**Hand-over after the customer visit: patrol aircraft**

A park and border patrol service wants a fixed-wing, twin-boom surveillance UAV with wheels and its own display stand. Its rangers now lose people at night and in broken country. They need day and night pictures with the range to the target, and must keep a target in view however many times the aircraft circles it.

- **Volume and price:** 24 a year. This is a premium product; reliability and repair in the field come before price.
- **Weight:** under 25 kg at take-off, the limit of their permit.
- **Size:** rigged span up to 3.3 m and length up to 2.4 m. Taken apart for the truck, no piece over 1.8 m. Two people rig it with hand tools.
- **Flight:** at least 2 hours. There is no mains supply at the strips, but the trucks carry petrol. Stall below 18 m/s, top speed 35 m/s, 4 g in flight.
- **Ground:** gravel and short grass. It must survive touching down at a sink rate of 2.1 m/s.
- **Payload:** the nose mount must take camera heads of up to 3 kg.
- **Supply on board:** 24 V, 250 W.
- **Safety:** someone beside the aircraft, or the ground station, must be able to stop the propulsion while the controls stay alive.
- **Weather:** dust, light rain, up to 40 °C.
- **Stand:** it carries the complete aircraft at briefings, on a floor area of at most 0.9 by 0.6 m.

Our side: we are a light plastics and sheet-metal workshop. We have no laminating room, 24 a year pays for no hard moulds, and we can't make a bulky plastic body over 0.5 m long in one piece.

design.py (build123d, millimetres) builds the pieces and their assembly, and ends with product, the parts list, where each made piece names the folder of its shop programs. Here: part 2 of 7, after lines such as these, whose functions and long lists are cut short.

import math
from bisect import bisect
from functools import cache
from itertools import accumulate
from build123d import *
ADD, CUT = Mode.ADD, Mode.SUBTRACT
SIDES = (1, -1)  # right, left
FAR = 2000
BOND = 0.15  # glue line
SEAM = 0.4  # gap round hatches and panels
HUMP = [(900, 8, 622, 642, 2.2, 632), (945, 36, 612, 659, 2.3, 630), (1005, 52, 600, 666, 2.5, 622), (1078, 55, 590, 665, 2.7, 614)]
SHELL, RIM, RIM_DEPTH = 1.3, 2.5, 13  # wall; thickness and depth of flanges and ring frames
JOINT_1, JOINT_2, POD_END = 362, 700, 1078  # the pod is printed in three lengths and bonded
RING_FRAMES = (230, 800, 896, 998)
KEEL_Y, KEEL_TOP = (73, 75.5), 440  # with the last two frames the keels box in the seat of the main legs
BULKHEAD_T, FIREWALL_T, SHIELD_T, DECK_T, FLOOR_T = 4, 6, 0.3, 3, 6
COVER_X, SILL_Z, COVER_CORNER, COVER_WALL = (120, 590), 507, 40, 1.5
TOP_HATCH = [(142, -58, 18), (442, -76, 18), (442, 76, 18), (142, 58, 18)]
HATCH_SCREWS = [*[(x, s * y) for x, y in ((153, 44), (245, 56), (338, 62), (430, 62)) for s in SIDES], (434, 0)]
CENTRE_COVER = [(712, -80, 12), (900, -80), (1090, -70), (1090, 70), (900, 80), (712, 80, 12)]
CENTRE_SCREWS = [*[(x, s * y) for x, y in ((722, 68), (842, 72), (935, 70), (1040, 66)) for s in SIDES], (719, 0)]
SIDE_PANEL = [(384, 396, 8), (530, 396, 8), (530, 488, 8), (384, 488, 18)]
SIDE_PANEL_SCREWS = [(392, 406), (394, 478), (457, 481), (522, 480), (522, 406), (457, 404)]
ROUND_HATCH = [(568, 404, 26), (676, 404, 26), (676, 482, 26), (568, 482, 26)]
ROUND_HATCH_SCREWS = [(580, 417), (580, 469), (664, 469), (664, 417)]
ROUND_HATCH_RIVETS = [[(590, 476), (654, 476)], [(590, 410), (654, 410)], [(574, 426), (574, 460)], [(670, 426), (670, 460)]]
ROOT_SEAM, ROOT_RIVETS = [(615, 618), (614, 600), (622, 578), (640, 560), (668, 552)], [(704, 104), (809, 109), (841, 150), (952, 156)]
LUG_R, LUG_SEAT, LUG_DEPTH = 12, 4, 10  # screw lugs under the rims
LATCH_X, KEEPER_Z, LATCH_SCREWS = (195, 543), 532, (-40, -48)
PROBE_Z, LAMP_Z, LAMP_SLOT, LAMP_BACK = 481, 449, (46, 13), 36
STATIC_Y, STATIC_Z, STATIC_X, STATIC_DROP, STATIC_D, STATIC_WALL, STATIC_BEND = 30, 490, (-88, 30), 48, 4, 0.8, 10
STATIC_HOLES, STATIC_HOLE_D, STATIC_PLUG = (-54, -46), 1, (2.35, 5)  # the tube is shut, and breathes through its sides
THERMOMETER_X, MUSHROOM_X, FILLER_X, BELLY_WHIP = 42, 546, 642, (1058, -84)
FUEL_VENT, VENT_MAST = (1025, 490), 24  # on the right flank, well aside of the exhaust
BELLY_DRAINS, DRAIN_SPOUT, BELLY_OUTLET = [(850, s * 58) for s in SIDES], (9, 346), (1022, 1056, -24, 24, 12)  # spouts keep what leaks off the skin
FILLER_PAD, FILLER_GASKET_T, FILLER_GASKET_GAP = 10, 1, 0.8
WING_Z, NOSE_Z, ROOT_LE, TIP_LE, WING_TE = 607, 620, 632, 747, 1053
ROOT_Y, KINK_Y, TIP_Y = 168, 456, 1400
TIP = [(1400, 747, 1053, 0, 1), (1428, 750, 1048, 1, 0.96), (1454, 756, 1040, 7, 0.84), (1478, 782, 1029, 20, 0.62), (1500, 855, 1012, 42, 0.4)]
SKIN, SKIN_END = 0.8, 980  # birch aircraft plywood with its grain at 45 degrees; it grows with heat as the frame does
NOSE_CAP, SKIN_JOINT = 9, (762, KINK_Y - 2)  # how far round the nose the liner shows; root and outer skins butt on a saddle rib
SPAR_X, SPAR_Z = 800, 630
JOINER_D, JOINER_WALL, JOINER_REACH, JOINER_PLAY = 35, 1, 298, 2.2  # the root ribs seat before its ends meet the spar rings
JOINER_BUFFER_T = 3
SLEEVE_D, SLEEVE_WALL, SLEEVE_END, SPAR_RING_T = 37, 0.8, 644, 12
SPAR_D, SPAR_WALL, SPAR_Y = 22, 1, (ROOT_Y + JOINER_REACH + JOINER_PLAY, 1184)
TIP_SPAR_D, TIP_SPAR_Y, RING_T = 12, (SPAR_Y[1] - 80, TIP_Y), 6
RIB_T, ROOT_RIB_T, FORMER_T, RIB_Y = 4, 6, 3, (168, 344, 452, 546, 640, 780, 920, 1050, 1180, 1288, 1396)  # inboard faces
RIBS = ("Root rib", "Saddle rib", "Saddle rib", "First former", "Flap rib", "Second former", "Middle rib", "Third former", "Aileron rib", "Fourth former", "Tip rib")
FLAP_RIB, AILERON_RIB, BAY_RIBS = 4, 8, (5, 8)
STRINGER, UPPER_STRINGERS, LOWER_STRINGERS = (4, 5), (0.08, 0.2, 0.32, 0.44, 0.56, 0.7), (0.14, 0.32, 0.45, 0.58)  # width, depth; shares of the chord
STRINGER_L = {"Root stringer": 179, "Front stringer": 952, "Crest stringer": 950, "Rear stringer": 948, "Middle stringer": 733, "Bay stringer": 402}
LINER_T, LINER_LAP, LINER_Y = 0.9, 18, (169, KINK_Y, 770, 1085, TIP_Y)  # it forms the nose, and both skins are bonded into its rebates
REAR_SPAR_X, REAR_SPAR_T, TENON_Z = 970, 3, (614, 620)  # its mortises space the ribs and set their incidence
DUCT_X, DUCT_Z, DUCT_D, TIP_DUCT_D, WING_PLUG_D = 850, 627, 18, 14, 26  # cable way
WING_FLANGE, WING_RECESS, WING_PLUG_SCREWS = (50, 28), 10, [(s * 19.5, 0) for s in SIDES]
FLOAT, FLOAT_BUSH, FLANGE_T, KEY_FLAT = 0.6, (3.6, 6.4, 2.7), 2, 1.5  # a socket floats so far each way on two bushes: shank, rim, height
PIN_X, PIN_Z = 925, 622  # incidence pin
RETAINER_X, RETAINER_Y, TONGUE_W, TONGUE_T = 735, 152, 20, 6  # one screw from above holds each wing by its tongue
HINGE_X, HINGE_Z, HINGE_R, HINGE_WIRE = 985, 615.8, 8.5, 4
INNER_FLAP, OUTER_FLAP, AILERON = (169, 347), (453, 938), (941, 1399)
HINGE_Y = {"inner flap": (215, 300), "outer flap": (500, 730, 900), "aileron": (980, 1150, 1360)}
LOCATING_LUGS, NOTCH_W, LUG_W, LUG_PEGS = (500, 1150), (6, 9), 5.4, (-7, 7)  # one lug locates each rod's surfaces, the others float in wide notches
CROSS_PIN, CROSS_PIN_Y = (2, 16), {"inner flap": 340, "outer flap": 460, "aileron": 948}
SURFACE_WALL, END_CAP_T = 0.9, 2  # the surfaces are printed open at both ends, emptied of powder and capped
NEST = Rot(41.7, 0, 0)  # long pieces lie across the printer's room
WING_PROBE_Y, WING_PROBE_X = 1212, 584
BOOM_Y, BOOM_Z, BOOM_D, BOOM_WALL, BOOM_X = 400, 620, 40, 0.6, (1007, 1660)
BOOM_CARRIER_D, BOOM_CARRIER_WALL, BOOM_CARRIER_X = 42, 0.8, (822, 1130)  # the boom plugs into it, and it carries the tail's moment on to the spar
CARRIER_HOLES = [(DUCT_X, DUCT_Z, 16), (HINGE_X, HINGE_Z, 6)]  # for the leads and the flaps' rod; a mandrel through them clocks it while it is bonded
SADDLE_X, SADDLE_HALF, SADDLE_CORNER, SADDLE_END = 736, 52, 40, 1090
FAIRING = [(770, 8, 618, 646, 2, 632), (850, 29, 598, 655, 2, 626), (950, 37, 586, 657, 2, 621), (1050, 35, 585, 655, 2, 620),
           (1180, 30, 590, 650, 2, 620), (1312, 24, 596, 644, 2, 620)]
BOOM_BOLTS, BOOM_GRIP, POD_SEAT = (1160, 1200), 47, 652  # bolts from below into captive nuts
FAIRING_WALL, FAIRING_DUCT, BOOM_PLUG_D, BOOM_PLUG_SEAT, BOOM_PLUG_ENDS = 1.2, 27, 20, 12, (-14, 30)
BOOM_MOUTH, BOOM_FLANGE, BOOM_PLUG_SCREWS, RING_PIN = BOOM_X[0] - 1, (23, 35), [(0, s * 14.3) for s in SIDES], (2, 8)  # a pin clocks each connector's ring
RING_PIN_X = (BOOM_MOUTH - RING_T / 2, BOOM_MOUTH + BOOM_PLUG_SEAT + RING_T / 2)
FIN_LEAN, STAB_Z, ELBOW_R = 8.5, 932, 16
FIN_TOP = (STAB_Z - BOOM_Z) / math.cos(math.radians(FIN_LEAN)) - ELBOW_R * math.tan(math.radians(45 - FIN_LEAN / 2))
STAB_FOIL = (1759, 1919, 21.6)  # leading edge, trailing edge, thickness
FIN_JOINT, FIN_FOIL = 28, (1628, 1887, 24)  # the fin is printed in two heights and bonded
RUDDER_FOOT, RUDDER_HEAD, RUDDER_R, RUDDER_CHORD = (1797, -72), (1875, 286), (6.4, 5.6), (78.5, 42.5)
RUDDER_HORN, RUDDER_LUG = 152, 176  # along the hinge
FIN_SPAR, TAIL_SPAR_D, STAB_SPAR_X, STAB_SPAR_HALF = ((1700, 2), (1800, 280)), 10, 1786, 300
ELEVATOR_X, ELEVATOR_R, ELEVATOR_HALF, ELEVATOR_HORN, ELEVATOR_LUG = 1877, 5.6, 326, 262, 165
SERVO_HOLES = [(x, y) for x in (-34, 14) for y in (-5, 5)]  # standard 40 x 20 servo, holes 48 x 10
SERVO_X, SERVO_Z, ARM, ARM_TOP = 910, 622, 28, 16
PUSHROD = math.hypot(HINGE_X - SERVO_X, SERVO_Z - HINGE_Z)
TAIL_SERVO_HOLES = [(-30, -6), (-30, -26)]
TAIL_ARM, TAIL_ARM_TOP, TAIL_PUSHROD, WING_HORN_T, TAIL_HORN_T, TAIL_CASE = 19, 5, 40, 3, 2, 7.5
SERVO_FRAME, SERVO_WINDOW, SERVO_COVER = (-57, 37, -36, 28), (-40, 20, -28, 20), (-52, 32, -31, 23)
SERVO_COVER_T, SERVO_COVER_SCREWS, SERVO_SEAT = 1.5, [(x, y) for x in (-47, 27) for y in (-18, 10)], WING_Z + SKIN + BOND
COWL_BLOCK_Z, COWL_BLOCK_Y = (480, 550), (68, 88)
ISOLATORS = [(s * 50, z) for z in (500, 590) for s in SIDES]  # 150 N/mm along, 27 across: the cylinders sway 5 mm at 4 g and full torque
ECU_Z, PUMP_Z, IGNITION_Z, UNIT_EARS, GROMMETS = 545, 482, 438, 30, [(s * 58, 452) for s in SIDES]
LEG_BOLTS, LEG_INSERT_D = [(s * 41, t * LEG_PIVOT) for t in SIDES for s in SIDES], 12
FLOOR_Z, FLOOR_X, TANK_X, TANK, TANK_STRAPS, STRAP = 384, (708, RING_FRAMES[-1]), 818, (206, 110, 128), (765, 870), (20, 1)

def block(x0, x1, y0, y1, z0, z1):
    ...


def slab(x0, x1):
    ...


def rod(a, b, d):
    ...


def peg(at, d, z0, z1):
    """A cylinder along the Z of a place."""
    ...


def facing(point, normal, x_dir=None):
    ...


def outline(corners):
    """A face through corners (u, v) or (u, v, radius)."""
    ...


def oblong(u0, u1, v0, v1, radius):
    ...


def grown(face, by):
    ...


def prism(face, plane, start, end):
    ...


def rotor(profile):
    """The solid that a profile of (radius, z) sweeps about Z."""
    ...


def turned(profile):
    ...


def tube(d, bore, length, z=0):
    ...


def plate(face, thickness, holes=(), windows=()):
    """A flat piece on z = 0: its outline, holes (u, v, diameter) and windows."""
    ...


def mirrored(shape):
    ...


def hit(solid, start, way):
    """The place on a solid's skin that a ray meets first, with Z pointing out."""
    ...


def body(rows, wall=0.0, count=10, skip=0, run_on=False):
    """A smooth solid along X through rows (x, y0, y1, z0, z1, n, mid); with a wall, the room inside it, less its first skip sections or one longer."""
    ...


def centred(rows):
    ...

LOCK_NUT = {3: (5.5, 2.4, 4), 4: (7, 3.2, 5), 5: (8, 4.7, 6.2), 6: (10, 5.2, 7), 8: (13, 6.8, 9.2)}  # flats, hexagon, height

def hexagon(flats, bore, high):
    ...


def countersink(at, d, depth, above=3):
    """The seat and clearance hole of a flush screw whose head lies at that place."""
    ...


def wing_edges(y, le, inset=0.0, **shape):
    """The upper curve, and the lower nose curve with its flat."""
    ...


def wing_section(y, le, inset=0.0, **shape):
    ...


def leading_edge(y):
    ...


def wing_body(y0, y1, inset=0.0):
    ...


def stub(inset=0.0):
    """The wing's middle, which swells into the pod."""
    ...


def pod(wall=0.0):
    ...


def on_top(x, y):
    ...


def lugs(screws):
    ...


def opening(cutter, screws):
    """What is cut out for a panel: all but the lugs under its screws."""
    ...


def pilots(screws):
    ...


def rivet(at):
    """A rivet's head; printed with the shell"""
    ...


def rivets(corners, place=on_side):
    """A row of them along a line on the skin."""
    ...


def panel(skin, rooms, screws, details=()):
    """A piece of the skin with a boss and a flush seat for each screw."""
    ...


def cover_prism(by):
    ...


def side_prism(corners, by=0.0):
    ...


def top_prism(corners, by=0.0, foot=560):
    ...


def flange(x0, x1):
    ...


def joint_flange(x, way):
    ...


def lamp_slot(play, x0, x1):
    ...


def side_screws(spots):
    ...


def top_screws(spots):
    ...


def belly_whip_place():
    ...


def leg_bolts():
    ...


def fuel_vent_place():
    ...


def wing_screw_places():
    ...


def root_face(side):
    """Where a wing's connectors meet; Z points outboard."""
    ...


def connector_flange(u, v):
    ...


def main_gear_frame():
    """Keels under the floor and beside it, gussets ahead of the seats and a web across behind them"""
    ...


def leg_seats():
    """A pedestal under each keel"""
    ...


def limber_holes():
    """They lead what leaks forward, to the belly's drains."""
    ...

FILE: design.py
def make_centre_section():
    length, screws, (spout_d, spout_z) = slab(JOINT_2, POD_END), top_screws(CENTRE_SCREWS), DRAIN_SPOUT
    across = lambda x, z, d, y0=-ROOT_Y - 1, y1=ROOT_Y + 1: rod((x, y0, z), (x, y1, z), d)
    tongue_room = lambda s, by, y0, y1: block(RETAINER_X - TONGUE_W / 2 - 0.3 - by, RETAINER_X + TONGUE_W / 2 + 0.3 + by, s * y0, s * y1, SPAR_Z - TONGUE_T / 2 - 0.6 - by, SPAR_Z + TONGUE_T / 2 + by)
    bosses = [rod((x, y, 340), (x, y, FLOOR_Z), 17.5) for x, y in leg_bolts()]
    dam = prism(grown(oblong(*BELLY_OUTLET), 1.5), Plane.XY, 340, 402)  # what leaks runs round the air's outlet
    plug_seats = [prism(grown(connector_flange(*WING_FLANGE), 3), root_face(s), -WING_RECESS - 5, 2) for s in SIDES]
    wing_box = [part for s in SIDES for part in (across(SPAR_X, SPAR_Z, JOINER_D + 6, s * 86, s * 170), block(SPAR_X, SPAR_X + RIM, s * 86, s * 170, 570, 670), across(PIN_X, PIN_Z, 15, s * 148, s * 170),
                                                 tongue_room(s, 2, RETAINER_Y - 8, 170), peg(Pos(RETAINER_X, s * RETAINER_Y), 14, 590, 670))] + plug_seats
    frames = [joint_flange(JOINT_2, 1), flange(POD_END - FIREWALL_T - RIM, POD_END - FIREWALL_T), *[flange(x, x + RIM) for x in RING_FRAMES[1:]]]
    with BuildPart() as shell:
        add(pod() & length)
        add(stub() & length)
        add([*leg_seats(), *[peg(Pos(*p), spout_d, spout_z, 366) for p in BELLY_DRAINS]])
        add(peg(belly_whip_place(), 12, -20, 0))
        add([rivet(on_top(x, s * y)) for x, y in ROOT_RIVETS for s in SIDES])
        add((pod(SHELL) & slab(JOINT_2 - 1, POD_END + 1)).cut(*frames, *main_gear_frame(), *bosses, dam, *wing_box, *lugs(screws)), mode=CUT)
        add(peg(fuel_vent_place(), 12, -5, 0))
        add((stub(SHELL) & slab(JOINT_2 + BULKHEAD_T / 2 + RIM + 1, FAR)).cut(*wing_box, *lugs(screws)), mode=CUT)
        add(block(RING_FRAMES[2] + RIM + 1, FLOOR_X[1], -KEEL_Y[0], KEEL_Y[0], FLOOR_Z, FLOOR_Z + FLOOR_T + 1), mode=CUT)
        add(opening(top_prism(CENTRE_COVER, foot=580), screws), mode=CUT)
        add([across(SPAR_X, SPAR_Z, JOINER_D + 0.4), *[tongue_room(s, by, y, 170) for s in SIDES for by, y in ((0, RETAINER_Y - 10), (0.8, ROOT_Y - 1))]], mode=CUT)
        add([countersink(at, 5, 37) for at in wing_screw_places()], mode=CUT)
        add([across(PIN_X, PIN_Z, 8.2, s * 146, s * 170) for s in SIDES], mode=CUT)
        add([prism(grown(connector_flange(*WING_FLANGE), FLOAT + 0.4), root_face(s), -WING_RECESS, 2) for s in SIDES], mode=CUT)
        add([peg(Location(root_face(s)) * Pos(*p), d, -WING_RECESS - 7, 0) for s in SIDES for p, d in (((0, 0), WING_PLUG_D), *[(p, 1.7) for p in WING_PLUG_SCREWS])], mode=CUT)
        add([*pilots(screws), *[rod((x, y, 340), (x, y, FLOOR_Z + 1), LEG_INSERT_D + 0.2) for x, y in leg_bolts()], peg(belly_whip_place(), 5, -24, 2)], mode=CUT)
        add([peg(fuel_vent_place(), 5.3, -6, 1), *[peg(Pos(*p), 6, 340, 370) for p in BELLY_DRAINS], prism(oblong(*BELLY_OUTLET), Plane.XY, 340, 420), *limber_holes()], mode=CUT)
    return shell.part


def make_forward_cover():
    with BuildPart() as cover:
        add(pod() & cover_prism(-SEAM / 4) & slab(COVER_X[0] + SEAM, COVER_X[1] - SEAM))
        add(pod(COVER_WALL), mode=CUT)
        add([top_prism(TOP_HATCH, foot=540), rod((MUSHROOM_X, 0, 600), (MUSHROOM_X, 0, 700), 16)], mode=CUT)
    return cover.part


def make_hatch_frame():
    screws = top_screws(HATCH_SCREWS)
    with BuildPart() as frame:
        add(pod(COVER_WALL + BOND) & (top_prism(TOP_HATCH, 12, 540) - top_prism(TOP_HATCH, -13, 530)))
        add(pod(COVER_WALL + 2), mode=CUT)
        add([peg(at, 15, -LUG_DEPTH, -COVER_WALL - 1.2) for at in screws])
        add([at * rotor([(0, -LUG_SEAT), (4.9, -LUG_SEAT), (6.9, -COVER_WALL), (6.9, 2), (0, 2)]) for at in screws], mode=CUT)
        add(pilots(screws), mode=CUT)
    return frame.part


def make_top_hatch():
    return panel(pod() & top_prism(TOP_HATCH, -SEAM, 540), [pod(COVER_WALL)], top_screws(HATCH_SCREWS))


def make_centre_cover():
    within, hump = top_prism(CENTRE_COVER, -SEAM, 580), centred(HUMP)
    skin = (pod() + stub() + body(hump, count=8)) & within
    return panel(skin, [pod(SHELL), stub(SHELL), body(hump, SHELL, count=8) & slab(915, POD_END - SHELL)], top_screws(CENTRE_SCREWS))


def make_side_panel():
    heads = rivets([(391, 414), (391, 470)]) + rivets([(402, 482), (449, 482)]) + rivets([(465, 482), (514, 482)])
    return panel(pod() & side_prism(SIDE_PANEL, -SEAM), [pod(SHELL)], side_screws(SIDE_PANEL_SCREWS), heads)


def make_round_hatch():
    return panel(pod() & side_prism(ROUND_HATCH, -SEAM), [pod(SHELL)], side_screws(ROUND_HATCH_SCREWS), [head for row in ROUND_HATCH_RIVETS for head in rivets(row)])


def frame_outline(x, wall=SHELL + 0.3):
    """The inside of the pod at x, less a glue line, as a face in (y, z)."""
    return Plane.YZ.offset(x).to_local_coords((pod(wall) & slab(x, FAR)).faces().sort_by(Axis.X)[0])


def make_front_bulkhead():
    face = (frame_outline(JOINT_1 - BULKHEAD_T / 2) & oblong(-200, 200, 300, SILL_Z - RIM - 0.3, 1)).face()
    return plate(face, BULKHEAD_T, [(y, 398, 26) for y in (-48, 0, 48)], [oblong(-98, 98, 424, 560, 24)])


def make_wing_bulkhead():
    return plate(frame_outline(JOINT_2 - BULKHEAD_T / 2), BULKHEAD_T, [(y, 402, 30) for y in (-44, 0, 44)], [oblong(-96, 96, 440, 620, 36)])


def firewall_holes():
    units = [(s * UNIT_EARS, z, 3.4) for z in (ECU_Z, PUMP_Z, IGNITION_Z) for s in SIDES]
    blocks = [(s * (COWL_BLOCK_Y[0] + 6), z, 3.4) for z in COWL_BLOCK_Z for s in SIDES]
    return [*units, *blocks, *[(*p, 5.5) for p in ISOLATORS], *[(*p, 22) for p in GROMMETS]]


def make_firewall():
    return plate(frame_outline(POD_END - 0.1), FIREWALL_T, firewall_holes())


def make_heat_shield():
    return plate(frame_outline(POD_END - 0.1), SHIELD_T, firewall_holes())


@cache
def make_latch():
    """Over-centre latch; Y runs up to its keeper."""
    with BuildPart() as latch:
        extrude(oblong(-8, 8, -52, -31, 2), 1.5)
        add(prism(outline([(-36.5, 1.5), (-31, 1.5), (-22, 4, 1), (-22, 7.5, 2), (-36.5, 7.5, 2)]), Plane.YZ, -3.5, 3.5))
        add([rod((-6, -33, 4.5), (6, -33, 4.5), 3.5), rod((-6, -2, 4), (6, -2, 4), 3)])
        add([rod((s * 5, -33, 4.5), (s * 5, -2, 4), 1.8) for s in SIDES])
        add([peg(Pos(0, v), 2.4, -1, 2) for v in LATCH_SCREWS], mode=CUT)
    return latch.part


@cache
def make_latch_keeper():
    with BuildPart() as keeper:
        extrude(oblong(-7, 7, -11, 11, 2), 1.5)
        add([block(-3.5, 3.5, -9, -3.5, 1.5, 6.5), *[peg(Pos(s * 3.5, 6), 3.5, 1, 2.4) for s in SIDES]])
    return keeper.part


def make_nose_probe():
    """Air-data boom with its flow vane; Z points forward from the nose, Y up."""
    with BuildPart() as probe:
        revolve(Plane.XZ * outline([(0, -18), (5, -18), (5, 16), (6, 16), (6, 46), (7.5, 48), (7.5, 88), (4, 91), (4, 128), (4.6, 129), (4.6, 140), (2, 177), (0, 177)]), Axis.Z)
        add([rod((0, 0, 68), (0, -16, 68), 14), rod((0, -16, 68), (0, -28, 68), 7), rod((0, -49, 36), (0, -49, 106), 6)])
        add(prism(outline([(-26, 60), (-26, 74), (-48, 80), (-48, 50)]), Plane.YZ, -1.5, 1.5))
    return probe.part


def make_static_tube():
    """The standby source, for the autopilot's second barometer."""
    x0, x1 = STATIC_X
    with BuildPart() as piece:
        with BuildLine() as path:
            FilletPolyline((x1, 0, 0), (x0, 0, 0), (x0, 0, -STATIC_DROP), radius=STATIC_BEND)
        with BuildSketch(Plane.YZ.offset(x1)):
            Circle(STATIC_D / 2)
            Circle(STATIC_D / 2 - STATIC_WALL, mode=CUT)
        sweep(path=path.line)
        add([rod((x, -STATIC_D, 0), (x, STATIC_D, 0), STATIC_HOLE_D) for x in STATIC_HOLES], mode=CUT)
    return piece.part


def make_static_plug():
    d, length = STATIC_PLUG
    return turned([(0, -length), (d / 2 - 0.3, -length), (d / 2, 0.3 - length), (d / 2, 0), (STATIC_D / 2, 0), (STATIC_D / 2, 1.6, 1.4), (0, 1.6)])


def make_landing_lamp():
    with BuildPart() as lamp:
        add(lamp_slot(0, -5, LAMP_BACK) & (Pos(1.5, 0, 0) * pod()))
    return lamp.part


def make_air_thermometer():
    with BuildPart() as probe:
        extrude(oblong(-16, 16, -8, 8, 7), 1.2)
        add(prism(outline([(-8, 1.2), (10, 1.2), (10, 9, 2), (3, 9, 2)]), Plane.XZ, -2, 2))
        add(peg(Pos(), 4.6, -5, 0))
    return probe.part


def make_mushroom_antenna():
    return turned([(0, -8), (6, -8), (6, 0), (21, 0), (17, 5, 5), (16, 26, 6), (37, 34, 4), (37, 43, 7), (22, 52, 30), (0, 53)])


def make_fuel_filler():
    with BuildPart() as filler:
        extrude(oblong(-26, 26, -20, 20, 8), 2.5)
        add([peg(Pos(), 20, -12, 0), peg(Pos(), 7, -22, -12), peg(Pos(), 26, 2, 4)])
        add(prism(outline([(-16, 2), (-13, 10, 3), (13, 10, 3), (16, 2), (12, 2), (10, 7), (-10, 7), (-12, 2)]), Plane.XZ, -2, 2))
        add([countersink(Pos(s * 20, 0, 2.5), 3, 3) for s in SIDES], mode=CUT)
    return filler.part


def make_filler_gasket():
    """At its free thickness; the screws squeeze it by a fifth."""
    return plate(oblong(-26, 26, -20, 20, 8), FILLER_GASKET_T, [(0, 0, 20), *[(s * 20, 0, 3.2) for s in SIDES]])


def make_fuel_vent():
    return turned([(1, -14), (1.5, -14), (2, -11), (1.6, -11), (1.6, -7), (2.5, -7), (2.5, 0), (5, 0), (5, 9), (2, 12), (2, VENT_MAST), (1, VENT_MAST)])


def make_belly_whip():
    with BuildPart() as whip:
        revolve(Plane.XZ * outline([(0, -5), (2.3, -5), (2.3, 0), (6, 0), (6, 4), (4, 8), (3.5, 78), (2, 81), (0, 81)]), Axis.Z)
    return whip.part


@cache
def make_toggle_switch():
    return turned([(0, -26), (5.4, -26), (5.4, -9), (6, -9), (6, 0), (8.5, 0), (8.5, 3), (4, 5), (2, 8), (2.6, 18), (0, 19)])


@cache
def make_switch_nut():
    return hexagon(14, 12, 2.5)


# ================================================================ Servos, linkages and control surfaces
# A linkage's frame lies on the hinge: Z along it, X aft, Y across the surface.
@cache
def make_servo():
    """Standard 40 x 20 case; the output stands on Z and the tabs bear on z = 0."""
    with BuildPart() as servo:
        extrude(Plane.XY.offset(-27) * oblong(-30, 10, -10, 10, 2), 36)
        extrude(oblong(-37.5, 17.5, -9.5, 9.5, 2), 2.5)
        add(peg(Pos(), 13, 9, 11))
        add([peg(Pos(), 6.1, 7, 12), *[peg(Pos(*p), 3.4, -1, 3) for p in SERVO_HOLES]], mode=CUT)
    return servo.part


def servo_arm(spline, foot, top, length, width, thread, thickness):
    with BuildPart() as arm:
        with BuildSketch(Plane.XY.offset(top - thickness)):
            Circle(0.9 * spline)
            with Locations((0, length / 2)):
                SlotCenterToCenter(length, width, rotation=90)
            with Locations((0, length)):
                Circle(thread / 2, mode=CUT)
        extrude(amount=thickness)
        add(peg(Pos(), spline, foot, top))
    return arm.part


@cache
def make_servo_arm():
    return servo_arm(6, 7.1, ARM_TOP, ARM, 7, 3, WING_HORN_T)


@cache
def make_tail_servo():
    """15 mm wing servo with flat lugs; the output stands on Z."""
    with BuildPart() as servo:
        extrude(Plane.XY.offset(-32) * oblong(-26, 9, -TAIL_CASE, TAIL_CASE, 1.5), 32)
        add([prism(oblong(x - 3.5, -25, z - 3.5, z + 3.5, 1.5), Plane.XZ, -1, 1) for x, z in TAIL_SERVO_HOLES])
        add([peg(Pos(), 5.1, -4, 1), *[rod((x, -2, z), (x, 2, z), 2.4) for x, z in TAIL_SERVO_HOLES]], mode=CUT)
    return servo.part


@cache
def make_tail_servo_arm():
    return servo_arm(5, -3.9, TAIL_ARM_TOP, TAIL_ARM, 5, 2, TAIL_HORN_T)


def pushrod(length, pin, rod_d):
    with BuildPart() as piece:
        with Locations((0, 0), (length, 0)):
            Cylinder(pin, pin, align=(Align.CENTER, Align.CENTER, Align.MIN))
        add([rod((a, 0, pin / 2), (b, 0, pin / 2), d) for a, b, d in ((0, length, rod_d), (0, 3.5 * pin, 0.95 * pin), (length - 3.5 * pin, length, 0.95 * pin))])
        with Locations((0, 0), (length, 0)):
            Hole(pin / 2)
    return piece.part


@cache
def make_pushrod():
    return pushrod(PUSHROD, 4, 3)


@cache
def make_tail_pushrod():
    return pushrod(TAIL_PUSHROD, 3, 2)


SURFACE_DROOP = math.degrees(math.atan2(HINGE_Z - WING_Z - 0.7, WING_TE - HINGE_X))
WING_SURFACE = (HINGE_R,) * 2, (math.hypot(WING_TE - HINGE_X, HINGE_Z - WING_Z),) * 2  # radii and chords
WING_HORN_SLOT, TAIL_HORN_SLOT = (6, 30, WING_HORN_T), (5, 21, TAIL_HORN_T)  # from, to, thickness
WING_HORN_PIN, TAIL_HORN_PIN = (ARM * math.sin(math.radians(SURFACE_DROOP)), ARM * math.cos(math.radians(SURFACE_DROOP))), (0, TAIL_ARM)


def horn(pin, slot, foot, skin, thread):
    (u, v), (x0, x1), eye = pin, (slot[0] + 0.1, slot[1] - 0.1), 1.5 * thread
    corners = [(x0, -foot), (x1, -foot), (x1, 0.7 * skin), (u + eye, v + eye, 0.7 * eye), (u - eye, v + eye, 0.8 * eye), (u - eye, v - eye, 0.8 * eye), (x0, skin)]
    return plate(outline(corners), slot[2], [(u, v, thread)])


@cache
def make_wing_horn():
    return horn(WING_HORN_PIN, WING_HORN_SLOT, 4, 9, 3)


@cache
def make_tail_horn():
    return horn(TAIL_HORN_PIN, TAIL_HORN_SLOT, 2, 7, 2)


def wedge(z, radius, chord, inset=0.0):
    """A control surface's section: a round nose and two flats."""
    slope = math.asin((radius - 0.5) / chord)
    r, end = radius - inset, min(chord, (radius - inset - 0.6) / math.sin(slope))
    nose, tail = ([Vector(x, s * y, z) for s in SIDES] for x, y in ((r * math.sin(slope), r * math.cos(slope)), (end, 0.5)))
    return Wire([Edge.make_three_point_arc(nose[0], (-r, 0, z), nose[1]), *Wire.make_polygon([nose[1], tail[1], tail[0], nose[0]], close=False).edges()])


def funnel(z, way, bore, size):
    return rotor([(0, z - way * 0.01), (bore / 2 + size, z - way * 0.01), (bore / 2 - 0.1, z + way * size), (0, z + way * size)])


def surface_body(z0, z1, radii, chords, inset=0.0):
    return Solid.make_loft([wedge(z, r, c, inset) for z, r, c in zip((z0, z1), radii, chords)], ruled=True)


def cap_room(z0, z1, radii, chords):
    """A surface's hollow behind the knuckles, less a glue line."""
    return surface_body(z0, z1, radii, chords, SURFACE_WALL + BOND) & slab(radii[0] + 0.5 + BOND, FAR)


def end_cap(room, z=0):
    """A flat cap that fits the hollow from that height up."""
    ends = (room & block(-FAR, 2 * FAR, -50, 50, z, z + END_CAP_T)).faces().filter_by(Plane.XY)
    lower, upper = (Pos(0, 0, -end.center().Z) * end for end in ends)
    return plate((lower & upper).face(), END_CAP_T)


def surface(z0, z1, radii, chords, bore, notches, horn_z=None, slot=None, within=None, pin_z=None, at=Location()):
    """A hollow control surface on its hinge wire, with notches (z, width) for the lugs, funnels that lead the wire in, and a slot for the horn. No wall crosses its hollow."""
    whole, room = (surface_body(z0, z1, radii, chords, inset) for inset in (0, SURFACE_WALL))
    across = lambda z, half, reach: block(-20, reach, -20, 20, z - half, z + half)
    knuckles = [*[(z, 14 if within or (pin_z and abs(pin_z - z) < 10) else 6) for z in (z0, z1)], *[(z, width / 2 + 4) for z, width in notches]]
    walls = [across(z, half, radii[0] + 0.5) for z, half in knuckles]
    cuts = [peg(Pos(), bore, z0 - 1, z1 + 1), *[across(z, width / 2, 0.75 * radii[0] + 0.3) for z, width in notches]]
    if slot:
        knuckles.append((horn_z, 4))
        walls.append(across(horn_z, 4, slot[1] + 3))
        cuts.append(block(*slot[:2], -20, 20, horn_z - slot[2] / 2 - BOND, horn_z + slot[2] / 2 + BOND))
    funnels = [funnel(z + s * half, -s, bore, 1.4) for z, half in knuckles for s in SIDES if z0 < z + s * half < z1]
    funnels += [funnel(z, way, bore, 0.6) for z, way in ((z0, 1), (z1, -1), *[(z + s * width / 2, s) for z, width in notches for s in SIDES])]
    with BuildPart() as piece:
        add(at * (whole & within if within else whole))
        add(at * room.cut(*walls), mode=CUT)
        add([at * cut for cut in cuts], mode=CUT)
        add([at * cut for cut in funnels], mode=CUT)
        if pin_z:
            add(at * rod((0, -12, pin_z), (0, 12, pin_z), CROSS_PIN[0] + 2 * BOND), mode=CUT)
    return piece.part


def servo_y(rib):
    """The tabs of the servo whose frame butts on that rib."""
    return RIB_Y[rib] + RIB_T - SERVO_FRAME[2]


def horn_y(rib):
    return servo_y(rib) + ARM_TOP - WING_HORN_T / 2


def wing_surface(span, name, rib=None, at=Location()):
    notches = [(y - span[0], NOTCH_W[y not in LOCATING_LUGS]) for y in HINGE_Y[name]]
    return surface(0, span[1] - span[0], *WING_SURFACE, HINGE_WIRE + 0.3, notches, rib and horn_y(rib) - span[0], rib and WING_HORN_SLOT,
                   pin_z=CROSS_PIN_Y[name] - span[0], at=at)


@cache
def make_inner_flap():
    return wing_surface(INNER_FLAP, "inner flap")


@cache
def make_outer_flap():
    return wing_surface(OUTER_FLAP, "outer flap", FLAP_RIB, NEST)


@cache
def make_aileron():
    return wing_surface(AILERON, "aileron", AILERON_RIB, NEST)


@cache
def make_surface_cap():
    return end_cap(cap_room(0, END_CAP_T, *WING_SURFACE))


def rod_pins(start, *names):
    """How far along a hinge rod its cross pins stand."""
    return [CROSS_PIN_Y[name] - start - 1 for name in names]

def hinge_rod(start, end, *names):
    """It turns in the lugs with its surfaces, which are pinned to it."""
    with BuildPart() as piece:
        add(tube(HINGE_WIRE, 0, end - start - 2))
        add([rod((0, -5, z), (0, 5, z), CROSS_PIN[0]) for z in rod_pins(start, *names)], mode=CUT)
    return piece.part


@cache
def make_flap_rod():
    return hinge_rod(INNER_FLAP[0], OUTER_FLAP[1], "inner flap", "outer flap")


@cache
def make_aileron_rod():
    return hinge_rod(*AILERON, "aileron")


@cache
def make_hinge_lug():
    """Its two pegs set it on the hinge line, in holes of the rear spar."""
    back, bore = REAR_SPAR_X + REAR_SPAR_T - HINGE_X, HINGE_WIRE + 0.4
    with BuildPart() as lug:
        with BuildSketch():
            with Locations((back / 2, 0)):
                Rectangle(-back, 9)
            Circle(4.5)
            Circle(bore / 2, mode=CUT)
        extrude(amount=LUG_W / 2, both=True)
        add(block(back, back + 2, -7, 7, -11, 11))
        add([facing((back, 0, z), (-1, 0, 0)) * rotor([(0, -1), (2, -1), (2, REAR_SPAR_T - 0.7), (1.5, REAR_SPAR_T - 0.2), (0, REAR_SPAR_T - 0.2)]) for z in LUG_PEGS])
        add([funnel(s * LUG_W / 2, -s, bore, 0.6) for s in SIDES], mode=CUT)
    return lug.part


# ================================================================ Wing; the right side is drawn, the left mirrored
def saddle_outline(by=0.0):
    y0, y1 = BOOM_Y - SADDLE_HALF - by, BOOM_Y + SADDLE_HALF + by
    return outline([(SADDLE_X - by, y0, SADDLE_CORNER + by), (SADDLE_END + 20, y0), (SADDLE_END + 20, y1), (SADDLE_X - by, y1, SADDLE_CORNER + by)])


def nose_zone(y0, y1, round_nose):
    """What lies ahead of a square cut through both skins, so far round the nose."""
    def section(y):
        upper, lower = ((edge @ (round_nose / edge.length), edge % (round_nose / edge.length)) for edge in wing_edges(y, leading_edge(y))[:2])
        across = lambda at, way, by: at + Vector(-way.Z, 0, way.X) * by
        corners = [across(*upper, 4), across(*upper, -2.5), across(*lower, 2.5), across(*lower, -4)]
        return Wire.make_polygon([*corners, *[Vector(leading_edge(y) - 5, y, p.Z) for p in (corners[-1], corners[0])]])
    return Solid.make_loft([section(y) for y in (y0, *[KINK_Y] * (y0 < KINK_Y < y1), y1)], ruled=True)


def servo_opening(rib):
    return Pos(SERVO_X, servo_y(rib)) * grown(oblong(*SERVO_COVER, 4), SEAM + 0.1)


def skin_cuts(lower):
    return [saddle_outline(0.3), *[servo_opening(rib) for rib in (FLAP_RIB, AILERON_RIB) if lower]]


@cache
def wing_skin(lower, root=False):
    heights, (x, y), gap = (500, NOSE_Z) if lower else (NOSE_Z, 700), SKIN_JOINT, -BOND / 2 if root else BOND / 2
    border = [(0, y + gap), (x + gap, y + gap), (x + gap, BOOM_Y), (SKIN_END, BOOM_Y)]
    end = ROOT_Y + 0.6 if root else TIP_Y - BOND
    with BuildPart() as skin:
        add(wing_body(ROOT_Y - 2, TIP_Y + 2) & prism(outline([*border, (SKIN_END, end), (0, end)]), Plane.XY, *heights))
        add(nose_zone(ROOT_Y - 5, TIP_Y + 5, NOSE_CAP + SEAM), mode=CUT)
        add(wing_body(ROOT_Y - 5, TIP_Y + 5, SKIN), mode=CUT)
        add([prism(face, Plane.XY, 500, 700) for face in skin_cuts(lower)], mode=CUT)
    return skin.part


def make_right_upper_skin():
    return wing_skin(False)


def make_right_lower_skin():
    return wing_skin(True)


def make_left_upper_skin():
    return mirrored(wing_skin(False))


def make_left_lower_skin():
    return mirrored(wing_skin(True))


def make_right_upper_root_skin():
    return wing_skin(False, True)


def make_right_lower_root_skin():
    return wing_skin(True, True)


def make_left_upper_root_skin():
    return mirrored(wing_skin(False, True))


def make_left_lower_root_skin():
    return mirrored(wing_skin(True, True))


def rib_thickness(k):
    return FORMER_T if "former" in RIBS[k] else RIB_T if k else ROOT_RIB_T


@cache
def under_skin(u, lower, y):
    """The place a glue line inside a skin, at that share of the chord; Z points out."""
    nose, way = leading_edge(y), 1 if lower else -1
    return hit(wing_body(ROOT_Y - 5, TIP_Y + 5, SKIN + BOND), (nose + u * (WING_TE - nose), y, -way * FAR), (0, 0, way))


def stringers():
    """Name, share of the chord, whether on the lower skin, first and last rib. The last two of the lower ones stop short of the servos."""
    lines = [(u, False) for u in UPPER_STRINGERS] + [(u, True) for u in LOWER_STRINGERS]
    outer = [("Front stringer" if u < 0.3 else "Crest stringer" if u < 0.4 else "Rear stringer", u, lower, 2, len(RIBS) - 1) for u, lower in lines[:-2]]
    return [*[("Root stringer", *line, 0, 1) for line in lines], *outer, ("Middle stringer", *lines[-2], 2, AILERON_RIB), ("Bay stringer", *lines[-1], *BAY_RIBS)]


def stringer(name):
    """Spruce strip; X runs along it, and its top lies under the skin."""
    with BuildPart() as strip:
        Box(STRINGER_L[name], *STRINGER, align=(Align.CENTER, Align.CENTER, Align.MAX))
    return strip.part


@cache
def make_root_stringer():
    return stringer("Root stringer")


@cache
def make_front_stringer():
    return stringer("Front stringer")


@cache
def make_crest_stringer():
    return stringer("Crest stringer")


@cache
def make_rear_stringer():
    return stringer("Rear stringer")


@cache
def make_middle_stringer():
    return stringer("Middle stringer")


@cache
def make_bay_stringer():
    return stringer("Bay stringer")


def nose_liner(k, side=1):
    y0, y1 = LINER_Y[k] + BOND, LINER_Y[k + 1] - BOND
    posed = lambda shape: shape if side > 0 else shape.mirror(Plane.XZ)
    lap = outline([(0, y0), (leading_edge(y0) + LINER_LAP, y0), (leading_edge(y1) + LINER_LAP, y1), (0, y1)])
    with BuildPart() as liner:
        add(posed(wing_body(y0, y1, SKIN + BOND) & prism(lap, Plane.XY, 500, 700)))
        add(posed(wing_body(y0, y1) & nose_zone(ROOT_Y - 5, TIP_Y + 5, NOSE_CAP)))
        add(posed(wing_body(y0 - 0.1, y1 + 0.1, SKIN + BOND + LINER_T)), mode=CUT)
        add(posed(rod((0, WING_PROBE_Y, NOSE_Z), (SPAR_X, WING_PROBE_Y, NOSE_Z), 5)), mode=CUT)  # way of the probe's hose
    return liner.part


@cache
def make_root_liner():
    return nose_liner(0)


def make_right_inner_liner():
    return nose_liner(1)


def make_right_middle_liner():
    return nose_liner(2)


def make_right_outer_liner():
    return nose_liner(3)


def make_left_inner_liner():
    return nose_liner(1, -1)


def make_left_middle_liner():
    return nose_liner(2, -1)


def make_left_outer_liner():
    return nose_liner(3, -1)


def stringer_notches(k):
    """They are as much wider than the strips as these cross them at a slant."""
    y, (wide, deep), notches = RIB_Y[k] + rib_thickness(k) / 2, STRINGER, []
    sweep = (TIP_LE - ROOT_LE) / (TIP_Y - KINK_Y) * (k > 0)
    for _, u, lower, first, last in stringers():
        if first <= k <= last:
            at = Plane(under_skin(u, lower, y))
            tilt = math.degrees(math.atan2(-at.z_dir.X, at.z_dir.Z))
            half, ahead = wide / 2 + 0.05 + (1 - u) * sweep * rib_thickness(k) / 2, (1 - u) * sweep * RIB_T / 2 * (y < KINK_Y)
            notches.append(Pos(at.origin.X - ahead / 2, at.origin.Z) * Rot(0, 0, tilt) * oblong(-half - ahead / 2, half + ahead / 2, -deep - 0.1, 3, 0.1))
    return notches


def rib(k):
    y = RIB_Y[k] + rib_thickness(k)
    nose, spar = leading_edge(y), SLEEVE_D if y <= SLEEVE_END else SPAR_D if y <= SPAR_Y[1] else TIP_SPAR_D
    section = lambda inset: Plane.XZ.to_local_coords(Face(wing_section(0, nose, inset)))
    holes = [(DUCT_X, DUCT_Z, (WING_PLUG_D if k == 0 else DUCT_D if k <= AILERON_RIB else TIP_DUCT_D) + 0.2), (SPAR_X, SPAR_Z, spar + 0.2)]
    liner_seat = oblong(0, nose + LINER_LAP + 0.3, 500, 700, 1) - section(SKIN + 2 * BOND + LINER_T)
    beside_tenon = [oblong(REAR_SPAR_X, FAR, *zs, 0.1) for zs in ((500, TENON_Z[0]), (TENON_Z[1], 700))]
    cuts = [liner_seat, *beside_tenon, oblong(REAR_SPAR_X + REAR_SPAR_T - 0.2, FAR, 500, 700, 1), *stringer_notches(k)]
    if k == 0:
        holes += [(PIN_X, PIN_Z, 8.1), *[(DUCT_X + x, DUCT_Z, 1.6) for x, _ in WING_PLUG_SCREWS]]
        cuts.append(Pos(RETAINER_X, SPAR_Z) * oblong(-TONGUE_W / 2 - 0.1, TONGUE_W / 2 + 0.1, -TONGUE_T / 2 - 0.1, TONGUE_T / 2 + 0.1, 0.1))
    if nose < 700:
        cuts.append(oblong(nose + 42, 712 if k == 0 else 772, 619, 635, 7))
    if 0 < k <= AILERON_RIB:
        cuts.append(oblong(870, 925, 617, 628, 5))
    return plate(section(SKIN + BOND), rib_thickness(k), holes, cuts)


@cache
def make_root_rib():
    return rib(0)


@cache
def make_saddle_rib():
    return rib(1)


@cache
def make_flap_rib():
    return rib(FLAP_RIB)


@cache
def make_middle_rib():
    return rib(6)


@cache
def make_aileron_rib():
    return rib(AILERON_RIB)


@cache
def make_tip_rib():
    return rib(10)


@cache
def make_first_former():
    return rib(3)


@cache
def make_second_former():
    return rib(5)


@cache
def make_third_former():
    return rib(7)


@cache
def make_fourth_former():
    return rib(9)


def rear_spar(y0, y1):
    room, x = wing_body(ROOT_Y - 5, TIP_Y + 5, SKIN + BOND), REAR_SPAR_X + REAR_SPAR_T
    top = min(hit(room, (x, y, FAR), (0, 0, -1)).position.Z for y in (y0, y1))
    mortises = [oblong(y - 0.1, y + rib_thickness(k) + 0.1, TENON_Z[0] - 0.1, TENON_Z[1] + 0.1, 0.1) for k, y in enumerate(RIB_Y) if y0 <= y < y1]
    holes = [(y + dy, HINGE_Z, 4.15) for ys in HINGE_Y.values() for y in ys if y0 < y < y1 for dy in LUG_PEGS]
    return plate(oblong(y0, y1, WING_Z + SKIN + BOND, round(top, 1), 0.5), REAR_SPAR_T, holes, mortises)


@cache
def make_inner_rear_spar():
    return rear_spar(ROOT_Y, BOOM_Y - SADDLE_HALF)


@cache
def make_outer_rear_spar():
    return rear_spar(BOOM_Y + SADDLE_HALF, TIP_Y)


def make_joiner():
    return tube(JOINER_D, JOINER_D - 2 * JOINER_WALL, 2 * (ROOT_Y + JOINER_REACH))


@cache
def make_spar_sleeve():
    return tube(SLEEVE_D, SLEEVE_D - 2 * SLEEVE_WALL, SLEEVE_END - ROOT_Y)


@cache
def make_main_spar():
    return tube(SPAR_D, SPAR_D - 2 * SPAR_WALL, SPAR_Y[1] - SPAR_Y[0])


@cache
def make_spar_ring():
    return tube(SLEEVE_D - 2 * SLEEVE_WALL - 0.2, SPAR_D + 0.2, SPAR_RING_T)


@cache
def make_joiner_buffer():
    """Foam, at its free thickness; it takes up the joiner's end play and keeps it in the middle"""
    return tube(JOINER_D, SPAR_D + 1, JOINER_BUFFER_T)


@cache
def make_tip_spar():
    return tube(TIP_SPAR_D, TIP_SPAR_D - 2 * SPAR_WALL, TIP_SPAR_Y[1] - TIP_SPAR_Y[0])


@cache
def make_tip_spar_ring():
    return tube(SPAR_D - 2 * SPAR_WALL - 0.2, TIP_SPAR_D + 0.2, RING_T)


@cache
def make_wing_tongue():
    """About its tapped hole; Y points outboard, where its head bears on the root rib."""
    half, neck = TONGUE_W / 2, ROOT_Y + ROOT_RIB_T - RETAINER_Y
    right = [(half - 3, -9), (half, -5), (half, neck), (half + 8, neck), (half + 8, neck + 6, 2)]
    return plate(outline(right + [(-x, *rest) for x, *rest in reversed(right)]), TONGUE_T, [(0, 0, 5)])


def socket_half(profile, flange, z, screws, nose_r, mouth, floor):
    """The floating half of a blind-mate connector: its flange stands on z; the mouth has a lead-in and a key flat."""
    bore = rotor([(0, floor), (nose_r + 0.15, floor), (nose_r + 0.15, mouth - 1.2), (nose_r + 1.35, mouth), (0, mouth)])
    with BuildPart() as socket:
        revolve(Plane.XZ * outline(profile), Axis.Z)
        extrude(Plane.XY.offset(z) * connector_flange(*flange), FLANGE_T)
        add(bore - block(-20, 20, nose_r - KEY_FLAT + 0.15, 20, floor - 1, mouth - 1.2), mode=CUT)
        add([peg(Pos(*p), FLOAT_BUSH[0] + 2 * FLOAT, z - 1, z + FLANGE_T + 1) for p in screws], mode=CUT)
    return socket.part


def plug_half(profile, flange, z, screws, nose_r):
    """The fixed half: its flange hangs under z, and its two screws clock it."""
    with BuildPart() as plug_body:
        revolve(Plane.XZ * outline(profile), Axis.Z)
        add(block(-20, 20, nose_r - KEY_FLAT, 20, -50, z - FLANGE_T), mode=CUT)
        extrude(Plane.XY.offset(z - FLANGE_T) * connector_flange(*flange), FLANGE_T)
        add([peg(Pos(*p), 2.4, z - FLANGE_T - 1, z + 1) for p in screws], mode=CUT)
    return plug_body.part


@cache
def make_float_bush():
    shank_d, rim, high = FLOAT_BUSH
    return turned([(1.2, 0), (shank_d / 2, 0), (shank_d / 2, FLANGE_T + 0.1), (rim / 2, FLANGE_T + 0.1), (rim / 2, high), (1.2, high)])


@cache
def make_wing_socket():
    """Z points outboard from the root. Both halves unscrew from outside, and come out on their leads' service loops."""
    r, mouth = WING_PLUG_D / 2 - 1, -FLANGE_T - 0.5
    return socket_half([(0, -30), (r, -30), (r, mouth), (0, mouth)], WING_FLANGE, -WING_RECESS, WING_PLUG_SCREWS, 10, mouth, -17)


@cache
def make_wing_plug():
    r = WING_PLUG_D / 2
    return plug_half([(0, -16), (9.2, -16), (10, -15.2), (10, -FLANGE_T), (r, -FLANGE_T), (r, ROOT_RIB_T), (r - 3, 20), (0, 20)], WING_FLANGE, 0, WING_PLUG_SCREWS, 10)


@cache
def make_servo_cover():
    """A slot lets the arm out."""
    slot = oblong(-18, 18, ARM_TOP - WING_HORN_T - 1, ARM_TOP + 1, 2)
    return plate(oblong(*SERVO_COVER, 4), SERVO_COVER_T, [(*p, 2.4) for p in SERVO_COVER_SCREWS], [slot])


@cache
def make_servo_frame():
    return plate(oblong(*SERVO_FRAME, 2), RIB_T, [(*p, 1.6) for p in SERVO_COVER_SCREWS], [oblong(*SERVO_WINDOW, 2)])


@cache
def make_servo_mount():
    """Two posts for the servo's tabs, about its output; Y points up."""
    (x0, x1), foot = (SERVO_WINDOW[0] + 1, SERVO_WINDOW[1] - 1), SERVO_SEAT - SERVO_Z
    face = outline([(x0, foot), (x1, foot), (x1, 10, 2), (10.2, 10), (10.2, -10.2, 1), (-30.2, -10.2, 1), (-30.2, 10), (x0, 10, 2)])
    return plate(face, RIB_T, [(*p, 3.4) for p in SERVO_HOLES])


def make_right_tip():
    sections = lambda inset, rows: [wing_section(y, le, inset, te=te, lift=lift, thick=thick, edge=1.1) for y, le, te, lift, thick in rows]
    room = prism(outline([(740, TIP_Y + 1.2), (1015, TIP_Y + 1.2), (1000, 1478), (830, 1478), (764, 1452), (740, 1430)]), Plane.XY, 500, 800)
    with BuildPart() as tip:
        add(Solid.make_loft(sections(0, TIP)))
        add((Solid.make_loft(sections(1.1, TIP)) & room) - peg(tip_lamp_place(), 19, -3, 14), mode=CUT)
        add(peg(tip_lamp_place(), 15, 0, 12), mode=CUT)
        add([rod((DUCT_X, TIP_Y - 1, DUCT_Z), (DUCT_X, TIP_Y + 4, DUCT_Z), DUCT_D), peg(tip_lamp_place(), 5, -10, 1)], mode=CUT)
        add(rod((HINGE_X, TIP_Y - 1, HINGE_Z), (HINGE_X, FAR, HINGE_Z), HINGE_WIRE + 0.6), mode=CUT)  # the aileron's rod is drawn out here
    return tip.part


def tip_lamp_place(side=1):
    return facing((784, side * 1463, 637), (-0.5, side * 0.5, 0.7), (0.7, side * 0.7, 0))


def make_left_tip():
    return mirrored(make_right_tip())


@cache
def make_navigation_lamp():
    with BuildPart() as lamp:
        add(rotor([(0, 0), (7.3, 0), (7.3, 11, 6.5), (0, 11)]))
    return lamp.part


def make_right_probe_cuff():
    nose = facing((leading_edge(WING_PROBE_Y), WING_PROBE_Y, NOSE_Z), (-1, 0, 0))
    with BuildPart() as cuff:
        add(nose * rotor([(2, -12), (11, -12), (12.5, -5, 8), (6, 12, 10), (5.5, 30), (3.1, 30), (3.1, 4), (2, 4)]))
        add(wing_body(WING_PROBE_Y - 30, WING_PROBE_Y + 30, -BOND), mode=CUT)
    return cuff.part


def make_left_probe_cuff():
    return mirrored(make_right_probe_cuff())


@cache
def make_wing_probe():
    length = leading_edge(WING_PROBE_Y) - WING_PROBE_X
    return turned([(0, 4), (3, 4), (3, length - 44), (4, length - 43), (4, length - 30), (1.8, length), (0, length)])


# ================================================================ Booms; drawn on y = 0
@cache
def fairing(wall=0.0):
    return body(centred(FAIRING), wall, count=12)


@cache
def make_boom_saddle():
    """A socket and a web at each spar hold the boom's carrier, and hand its load to the ribs."""
    home, half, front, collar = Pos(0, -BOOM_Y), SADDLE_HALF + 2, BOOM_CARRIER_X[0], BOOM_CARRIER_D + 4
    within = lambda by: prism(home * saddle_outline(by), Plane.XY, 500, 700)
    foil = lambda inset: home * wing_body(BOOM_Y - half, BOOM_Y + half, inset)
    across = lambda x, z, d: rod((x, -half, z), (x, half, z), d)
    along = lambda x0, x1, d, z=BOOM_Z: rod((x0, 0, z), (x1, 0, z), d)
    socket = facing((0, 0, BOOM_Z), (1, 0, 0)) * rotor([(0, front - 40), (12, front - 40), (collar / 2, front - 6, 30), (collar / 2, front + 44), (0, front + 44)])
    solid = [across(SPAR_X, SPAR_Z, SLEEVE_D + 4), across(HINGE_X, HINGE_Z, HINGE_WIRE + 3.6), along(SPAR_X + 10, front + 17, collar + 0.6), slab(front - 4, front - 1),
             along(REAR_SPAR_X - 8, REAR_SPAR_X + 10, collar), slab(REAR_SPAR_X, REAR_SPAR_X + REAR_SPAR_T)]
    with BuildPart() as saddle:
        add(foil(0) & within(0))
        add(fairing() & slab(0, SADDLE_END))
        add(socket)
        add((foil(FAIRING_WALL) & within(-1.6) & slab(0, WING_TE - 25)).cut(*solid), mode=CUT)
        add((fairing(FAIRING_WALL) & slab(SPAR_X + 24, SADDLE_END - 3)).cut(*solid), mode=CUT)
        add([across(SPAR_X, SPAR_Z, SLEEVE_D + 0.2), across(HINGE_X, HINGE_Z, HINGE_WIRE + 0.4), across(DUCT_X, DUCT_Z, DUCT_D), across(758, SPAR_Z, 10)], mode=CUT)
        add(along(front, SADDLE_END + 1, BOOM_CARRIER_D + 0.3), mode=CUT)
        ducts = ((REAR_SPAR_X - 10, REAR_SPAR_X + 12), (SADDLE_END - 5, SADDLE_END + 1))
        add([along(*ends, 5, BOOM_Z + s * FAIRING_DUCT) for ends in ducts for s in SIDES], mode=CUT)  # for powder and the antenna's lead
    return saddle.part


@cache
def make_boom_carrier():
    x0, x1 = BOOM_CARRIER_X
    with BuildPart() as carrier:
        with BuildSketch(Plane.YZ.offset(x0)):
            Circle(BOOM_CARRIER_D / 2)
            Circle(BOOM_CARRIER_D / 2 - BOOM_CARRIER_WALL, mode=CUT)
        extrude(amount=x1 - x0)
        add([*[rod((x, -30, z - BOOM_Z), (x, 30, z - BOOM_Z), d) for x, z, d in CARRIER_HOLES], peg(Pos(RING_PIN_X[0], 0), RING_PIN[0], 0, 30)], mode=CUT)
    return carrier.part


def boom_lead_x():
    return sum(BOOM_BOLTS) / 2


@cache
def make_boom_sleeve():
    end, lead = FAIRING[-1][0], boom_lead_x()
    upright = lambda x, d, z0=500, z1=700: rod((x, 0, z0), (x, 0, z1), d)
    along = lambda x0, x1, d: rod((x0, 0, BOOM_Z), (x1, 0, BOOM_Z), d)
    liners = along(SADDLE_END, BOOM_CARRIER_X[1] + 2, BOOM_CARRIER_D + 2.8), along(BOOM_CARRIER_X[1], lead + 32, BOOM_D + 2.8)
    with BuildPart() as sleeve:
        add(fairing() & slab(SADDLE_END, end + 1))
        extrude(Plane.XY.offset(BOOM_Z + 22) * oblong(lead - 32, lead + 32, -9, 9, 8.5), POD_SEAT - BOOM_Z - 22)
        add((fairing(FAIRING_WALL) & slab(SADDLE_END + 3, end - 16)).cut(*liners, block(lead - 28, lead + 28, -7, 7, 500, 700)), mode=CUT)
        add([along(SADDLE_END - 1, end + 1, BOOM_D + 0.3), along(SADDLE_END - 1, BOOM_CARRIER_X[1] + 0.5, BOOM_CARRIER_D + 0.3)], mode=CUT)
        add([rod((SADDLE_END - 1, 0, BOOM_Z + s * FAIRING_DUCT), (SADDLE_END + 4, 0, BOOM_Z + s * FAIRING_DUCT), 5) for s in SIDES], mode=CUT)
        add([upright(lead, 6, BOOM_Z + 21.6), rod((lead, -9, BOOM_Z + 24), (lead, 9, BOOM_Z + 24), 4), *[upright(x, 5.5) for x in BOOM_BOLTS]], mode=CUT)
        add([upright(x, 9.2, 500, BOOM_Z - BOOM_GRIP / 2) for x in BOOM_BOLTS], mode=CUT)
        with BuildSketch(Plane.XY.offset(BOOM_Z + BOOM_GRIP / 2)):
            with Locations(*[(x, 0) for x in BOOM_BOLTS]):
                RegularPolygon(LOCK_NUT[5][0] / 2 + 0.1, 6, major_radius=False)
        extrude(amount=20, mode=CUT)
    return sleeve.part


@cache
def make_boom_insert():
    """Its posts keep the bolts from crushing the tube"""
    d, (x0, x1) = BOOM_D - 2 * BOOM_WALL - 0.2, BOOM_BOLTS
    along_boom = lambda d, over: rod((x0 - over, 0, 0), (x1 + over, 0, 0), d)
    with BuildPart() as insert:
        add(along_boom(d, 8))
        add(along_boom(d - 2.4, 9).cut(*[rod((x, 0, -30), (x, 0, 30), 10) for x in BOOM_BOLTS]), mode=CUT)
        add([rod((x, 0, -30), (x, 0, 30), 5.5) for x in BOOM_BOLTS], mode=CUT)
    return insert.part


@cache
def make_boom():
    with BuildPart() as boom:
        with BuildSketch(Plane.YZ.offset(BOOM_X[0])):
            Circle(BOOM_D / 2)
            Circle(BOOM_D / 2 - BOOM_WALL, mode=CUT)
        extrude(amount=BOOM_X[1] - BOOM_X[0])
        add([*[rod((x, 0, -30), (x, 0, 30), 5.5) for x in BOOM_BOLTS], peg(Pos(RING_PIN_X[1], 0), RING_PIN[0], 0, 30)], mode=CUT)
    return boom.part


@cache
def make_boom_socket():
    """In the carrier; Z points aft. The plug mates as the boom goes home, and a long driver reaches the screws through the sleeve."""
    r, back, mouth = BOOM_PLUG_D / 2 - FLOAT, BOOM_PLUG_ENDS[0], BOOM_PLUG_SEAT - FLANGE_T - 0.5
    return socket_half([(0, back), (r, back), (r, mouth), (0, mouth)], BOOM_FLANGE, 0, BOOM_PLUG_SCREWS, 7, mouth, -4)


@cache
def make_boom_plug():
    r, back, neck = BOOM_PLUG_D / 2, BOOM_PLUG_ENDS[1], BOOM_PLUG_SEAT - FLANGE_T
    return plug_half([(0, -2), (6.2, -2), (7, -1), (7, neck), (r, neck), (r, back), (0, back)], BOOM_FLANGE, BOOM_PLUG_SEAT, BOOM_PLUG_SCREWS, 7)


def connector_ring(bore):
    """It fits that tube; X points up, to its pin."""
    with BuildPart() as ring:
        add(plate(Face(Wire.make_circle(bore / 2 - 0.1)), RING_T, [(0, 0, BOOM_PLUG_D + 0.2), *[(*p, 1.7) for p in BOOM_PLUG_SCREWS]]))
        add(rod((0, 0, RING_T / 2), (bore, 0, RING_T / 2), RING_PIN[0] + 0.1), mode=CUT)
    return ring.part


@cache
def make_boom_ring():
    return connector_ring(BOOM_D - 2 * BOOM_WALL)


@cache
def make_carrier_ring():
    return connector_ring(BOOM_CARRIER_D - 2 * BOOM_CARRIER_WALL)


@cache
def make_boom_antenna():
    """About the middle of its foot."""
    with BuildPart() as antenna:
        with BuildSketch(Plane.XY.offset(17)):
            Ellipse(68, 17)
            split(bisect_by=Plane.XZ)
        revolve(axis=Axis((0, 0, 17), (1, 0, 0)))
        extrude(oblong(-31, 31, -8, 8, 7.5), 9)
    return antenna.part


# ================================================================ Tail; a fin is drawn upright on its boom's axis
def foil_curve(z, le, te, thick, inset=0.0, upto=1.0):
    """A symmetric NACA section from one side round the nose to the other, as far aft as upto."""
    def point(s):
        u = upto * s * s
        half = 5 * thick * (0.2969 * math.sqrt(u) - 0.126 * u - 0.3516 * u ** 2 + 0.2843 * u ** 3 - 0.1015 * u ** 4) + 0.3 * u
        return Vector(le + (te - le) * u, math.copysign(half, s), z)
    steps = [k / 8 - 1 for k in range(17)]
    ways = [(point(s + 1e-4) - point(s - 1e-4)).normalized() for s in steps]
    return Edge.make_spline([point(s) + Vector(w.Y, -w.X) * inset for s, w in zip(steps, ways)], parameters=steps)


def foil(*sizes, **more):
    curve = foil_curve(*sizes, **more)
    return Wire([curve, Edge.make_line(curve @ 1, curve @ 0)])


def fin_row(z):
    f = (z - FIN_JOINT) / (FIN_TOP - FIN_JOINT)
    return (z, *(a + (b - a) * f for a, b in zip(FIN_FOIL, STAB_FOIL)))


def foil_loft(rows, **more):
    return Solid.make_loft([foil(*row, **more) for row in rows], ruled=True)


def guard(rows, depth):
    """A thin cap on a leading edge."""
    sections = []
    for row in rows:
        inner, outer = (foil_curve(*row, inset=-by, upto=depth / (row[2] - row[1])) for by in (BOND, BOND + 0.8))
        sections.append(Wire([inner, Edge.make_line(inner @ 1, outer @ 1), outer, Edge.make_line(outer @ 0, inner @ 0)]))
    with BuildPart() as cap:
        add(Solid.make_loft(sections, ruled=True))
    return cap.part


RUDDER_LENGTH = math.dist(RUDDER_FOOT, RUDDER_HEAD)
RUDDER, RUDDER_ENDS = (-3, RUDDER_LENGTH + 12, RUDDER_R, RUDDER_CHORD), (RUDDER_FOOT[1] + 1.2, RUDDER_HEAD[1] - 1.2)
ELEVATOR = (ELEVATOR_R,) * 2, (STAB_FOIL[1] - ELEVATOR_X,) * 2
RUDDER_WIRE_L, RUDDER_WIRE_FOOT = round(RUDDER_LENGTH) + 28, -7.8
RUDDER_HINGE = facing((RUDDER_FOOT[0], 0, RUDDER_FOOT[1]), (RUDDER_HEAD[0] - RUDDER_FOOT[0], 0, RUDDER_HEAD[1] - RUDDER_FOOT[1]))
RUDDER_SERVO = RUDDER_HINGE * Pos(-TAIL_PUSHROD, 0, RUDDER_HORN + TAIL_HORN_T / 2 - TAIL_ARM_TOP)
ELEVATOR_HINGE = facing((ELEVATOR_X, 0, STAB_Z), (0, 1, 0))
ELEVATOR_SERVO = ELEVATOR_HINGE * Pos(-TAIL_PUSHROD, 0, -ELEVATOR_HORN + TAIL_HORN_T / 2 - TAIL_ARM_TOP)
STAB_PLANE = facing((0, 0, STAB_Z), (0, 1, 0))
FIN_SPAR_PLACE = facing((FIN_SPAR[0][0], 0, FIN_SPAR[0][1]), (FIN_SPAR[1][0] - FIN_SPAR[0][0], 0, FIN_SPAR[1][1] - FIN_SPAR[0][1]))


def fin_place(side):
    return Location((0, side * BOOM_Y, BOOM_Z), (side * FIN_LEAN, 0, 0))


def cove(z0, z1, r0, r1):
    """The room of a control surface, in its hinge's frame."""
    def section(z, r):
        lip = [Vector(-0.6 * r, s * 0.8 * r, z) for s in SIDES]
        behind = Wire.make_polygon([lip[1], (-0.6 * r, -30, z), (150, -30, z), (150, 30, z), (-0.6 * r, 30, z), lip[0]], close=False)
        return Wire([Edge.make_three_point_arc(lip[0], (-r, 0, z), lip[1]), *behind.edges()])
    return Solid.make_loft([section(z0, r0 + 0.8), section(z1, r1 + 0.8)], ruled=True)


def behind(hinge, radius):
    """What stays solid to carry a cove."""
    return hinge * block(-radius - 2, 200, -50, 50, -FAR, FAR)


def rudder_cove():
    return (RUDDER_HINGE * cove(-15, RUDDER_LENGTH + 40, *RUDDER_R)) & block(0, 2 * FAR, -50, 50, RUDDER_FOOT[1] + 0.1, RUDDER_HEAD[1])


def tongue(hinge, z):
    return hinge * prism(outline([(-10, -3.2), (3.2, -3.2, 3.1), (3.2, 3.2, 3.1), (-10, 3.2)]), Plane.XY, z - LUG_W / 2, z + LUG_W / 2)


def bay_block(servo):
    return servo * block(-36.2, 10.5, -20, 20, -33.5, 11.2)
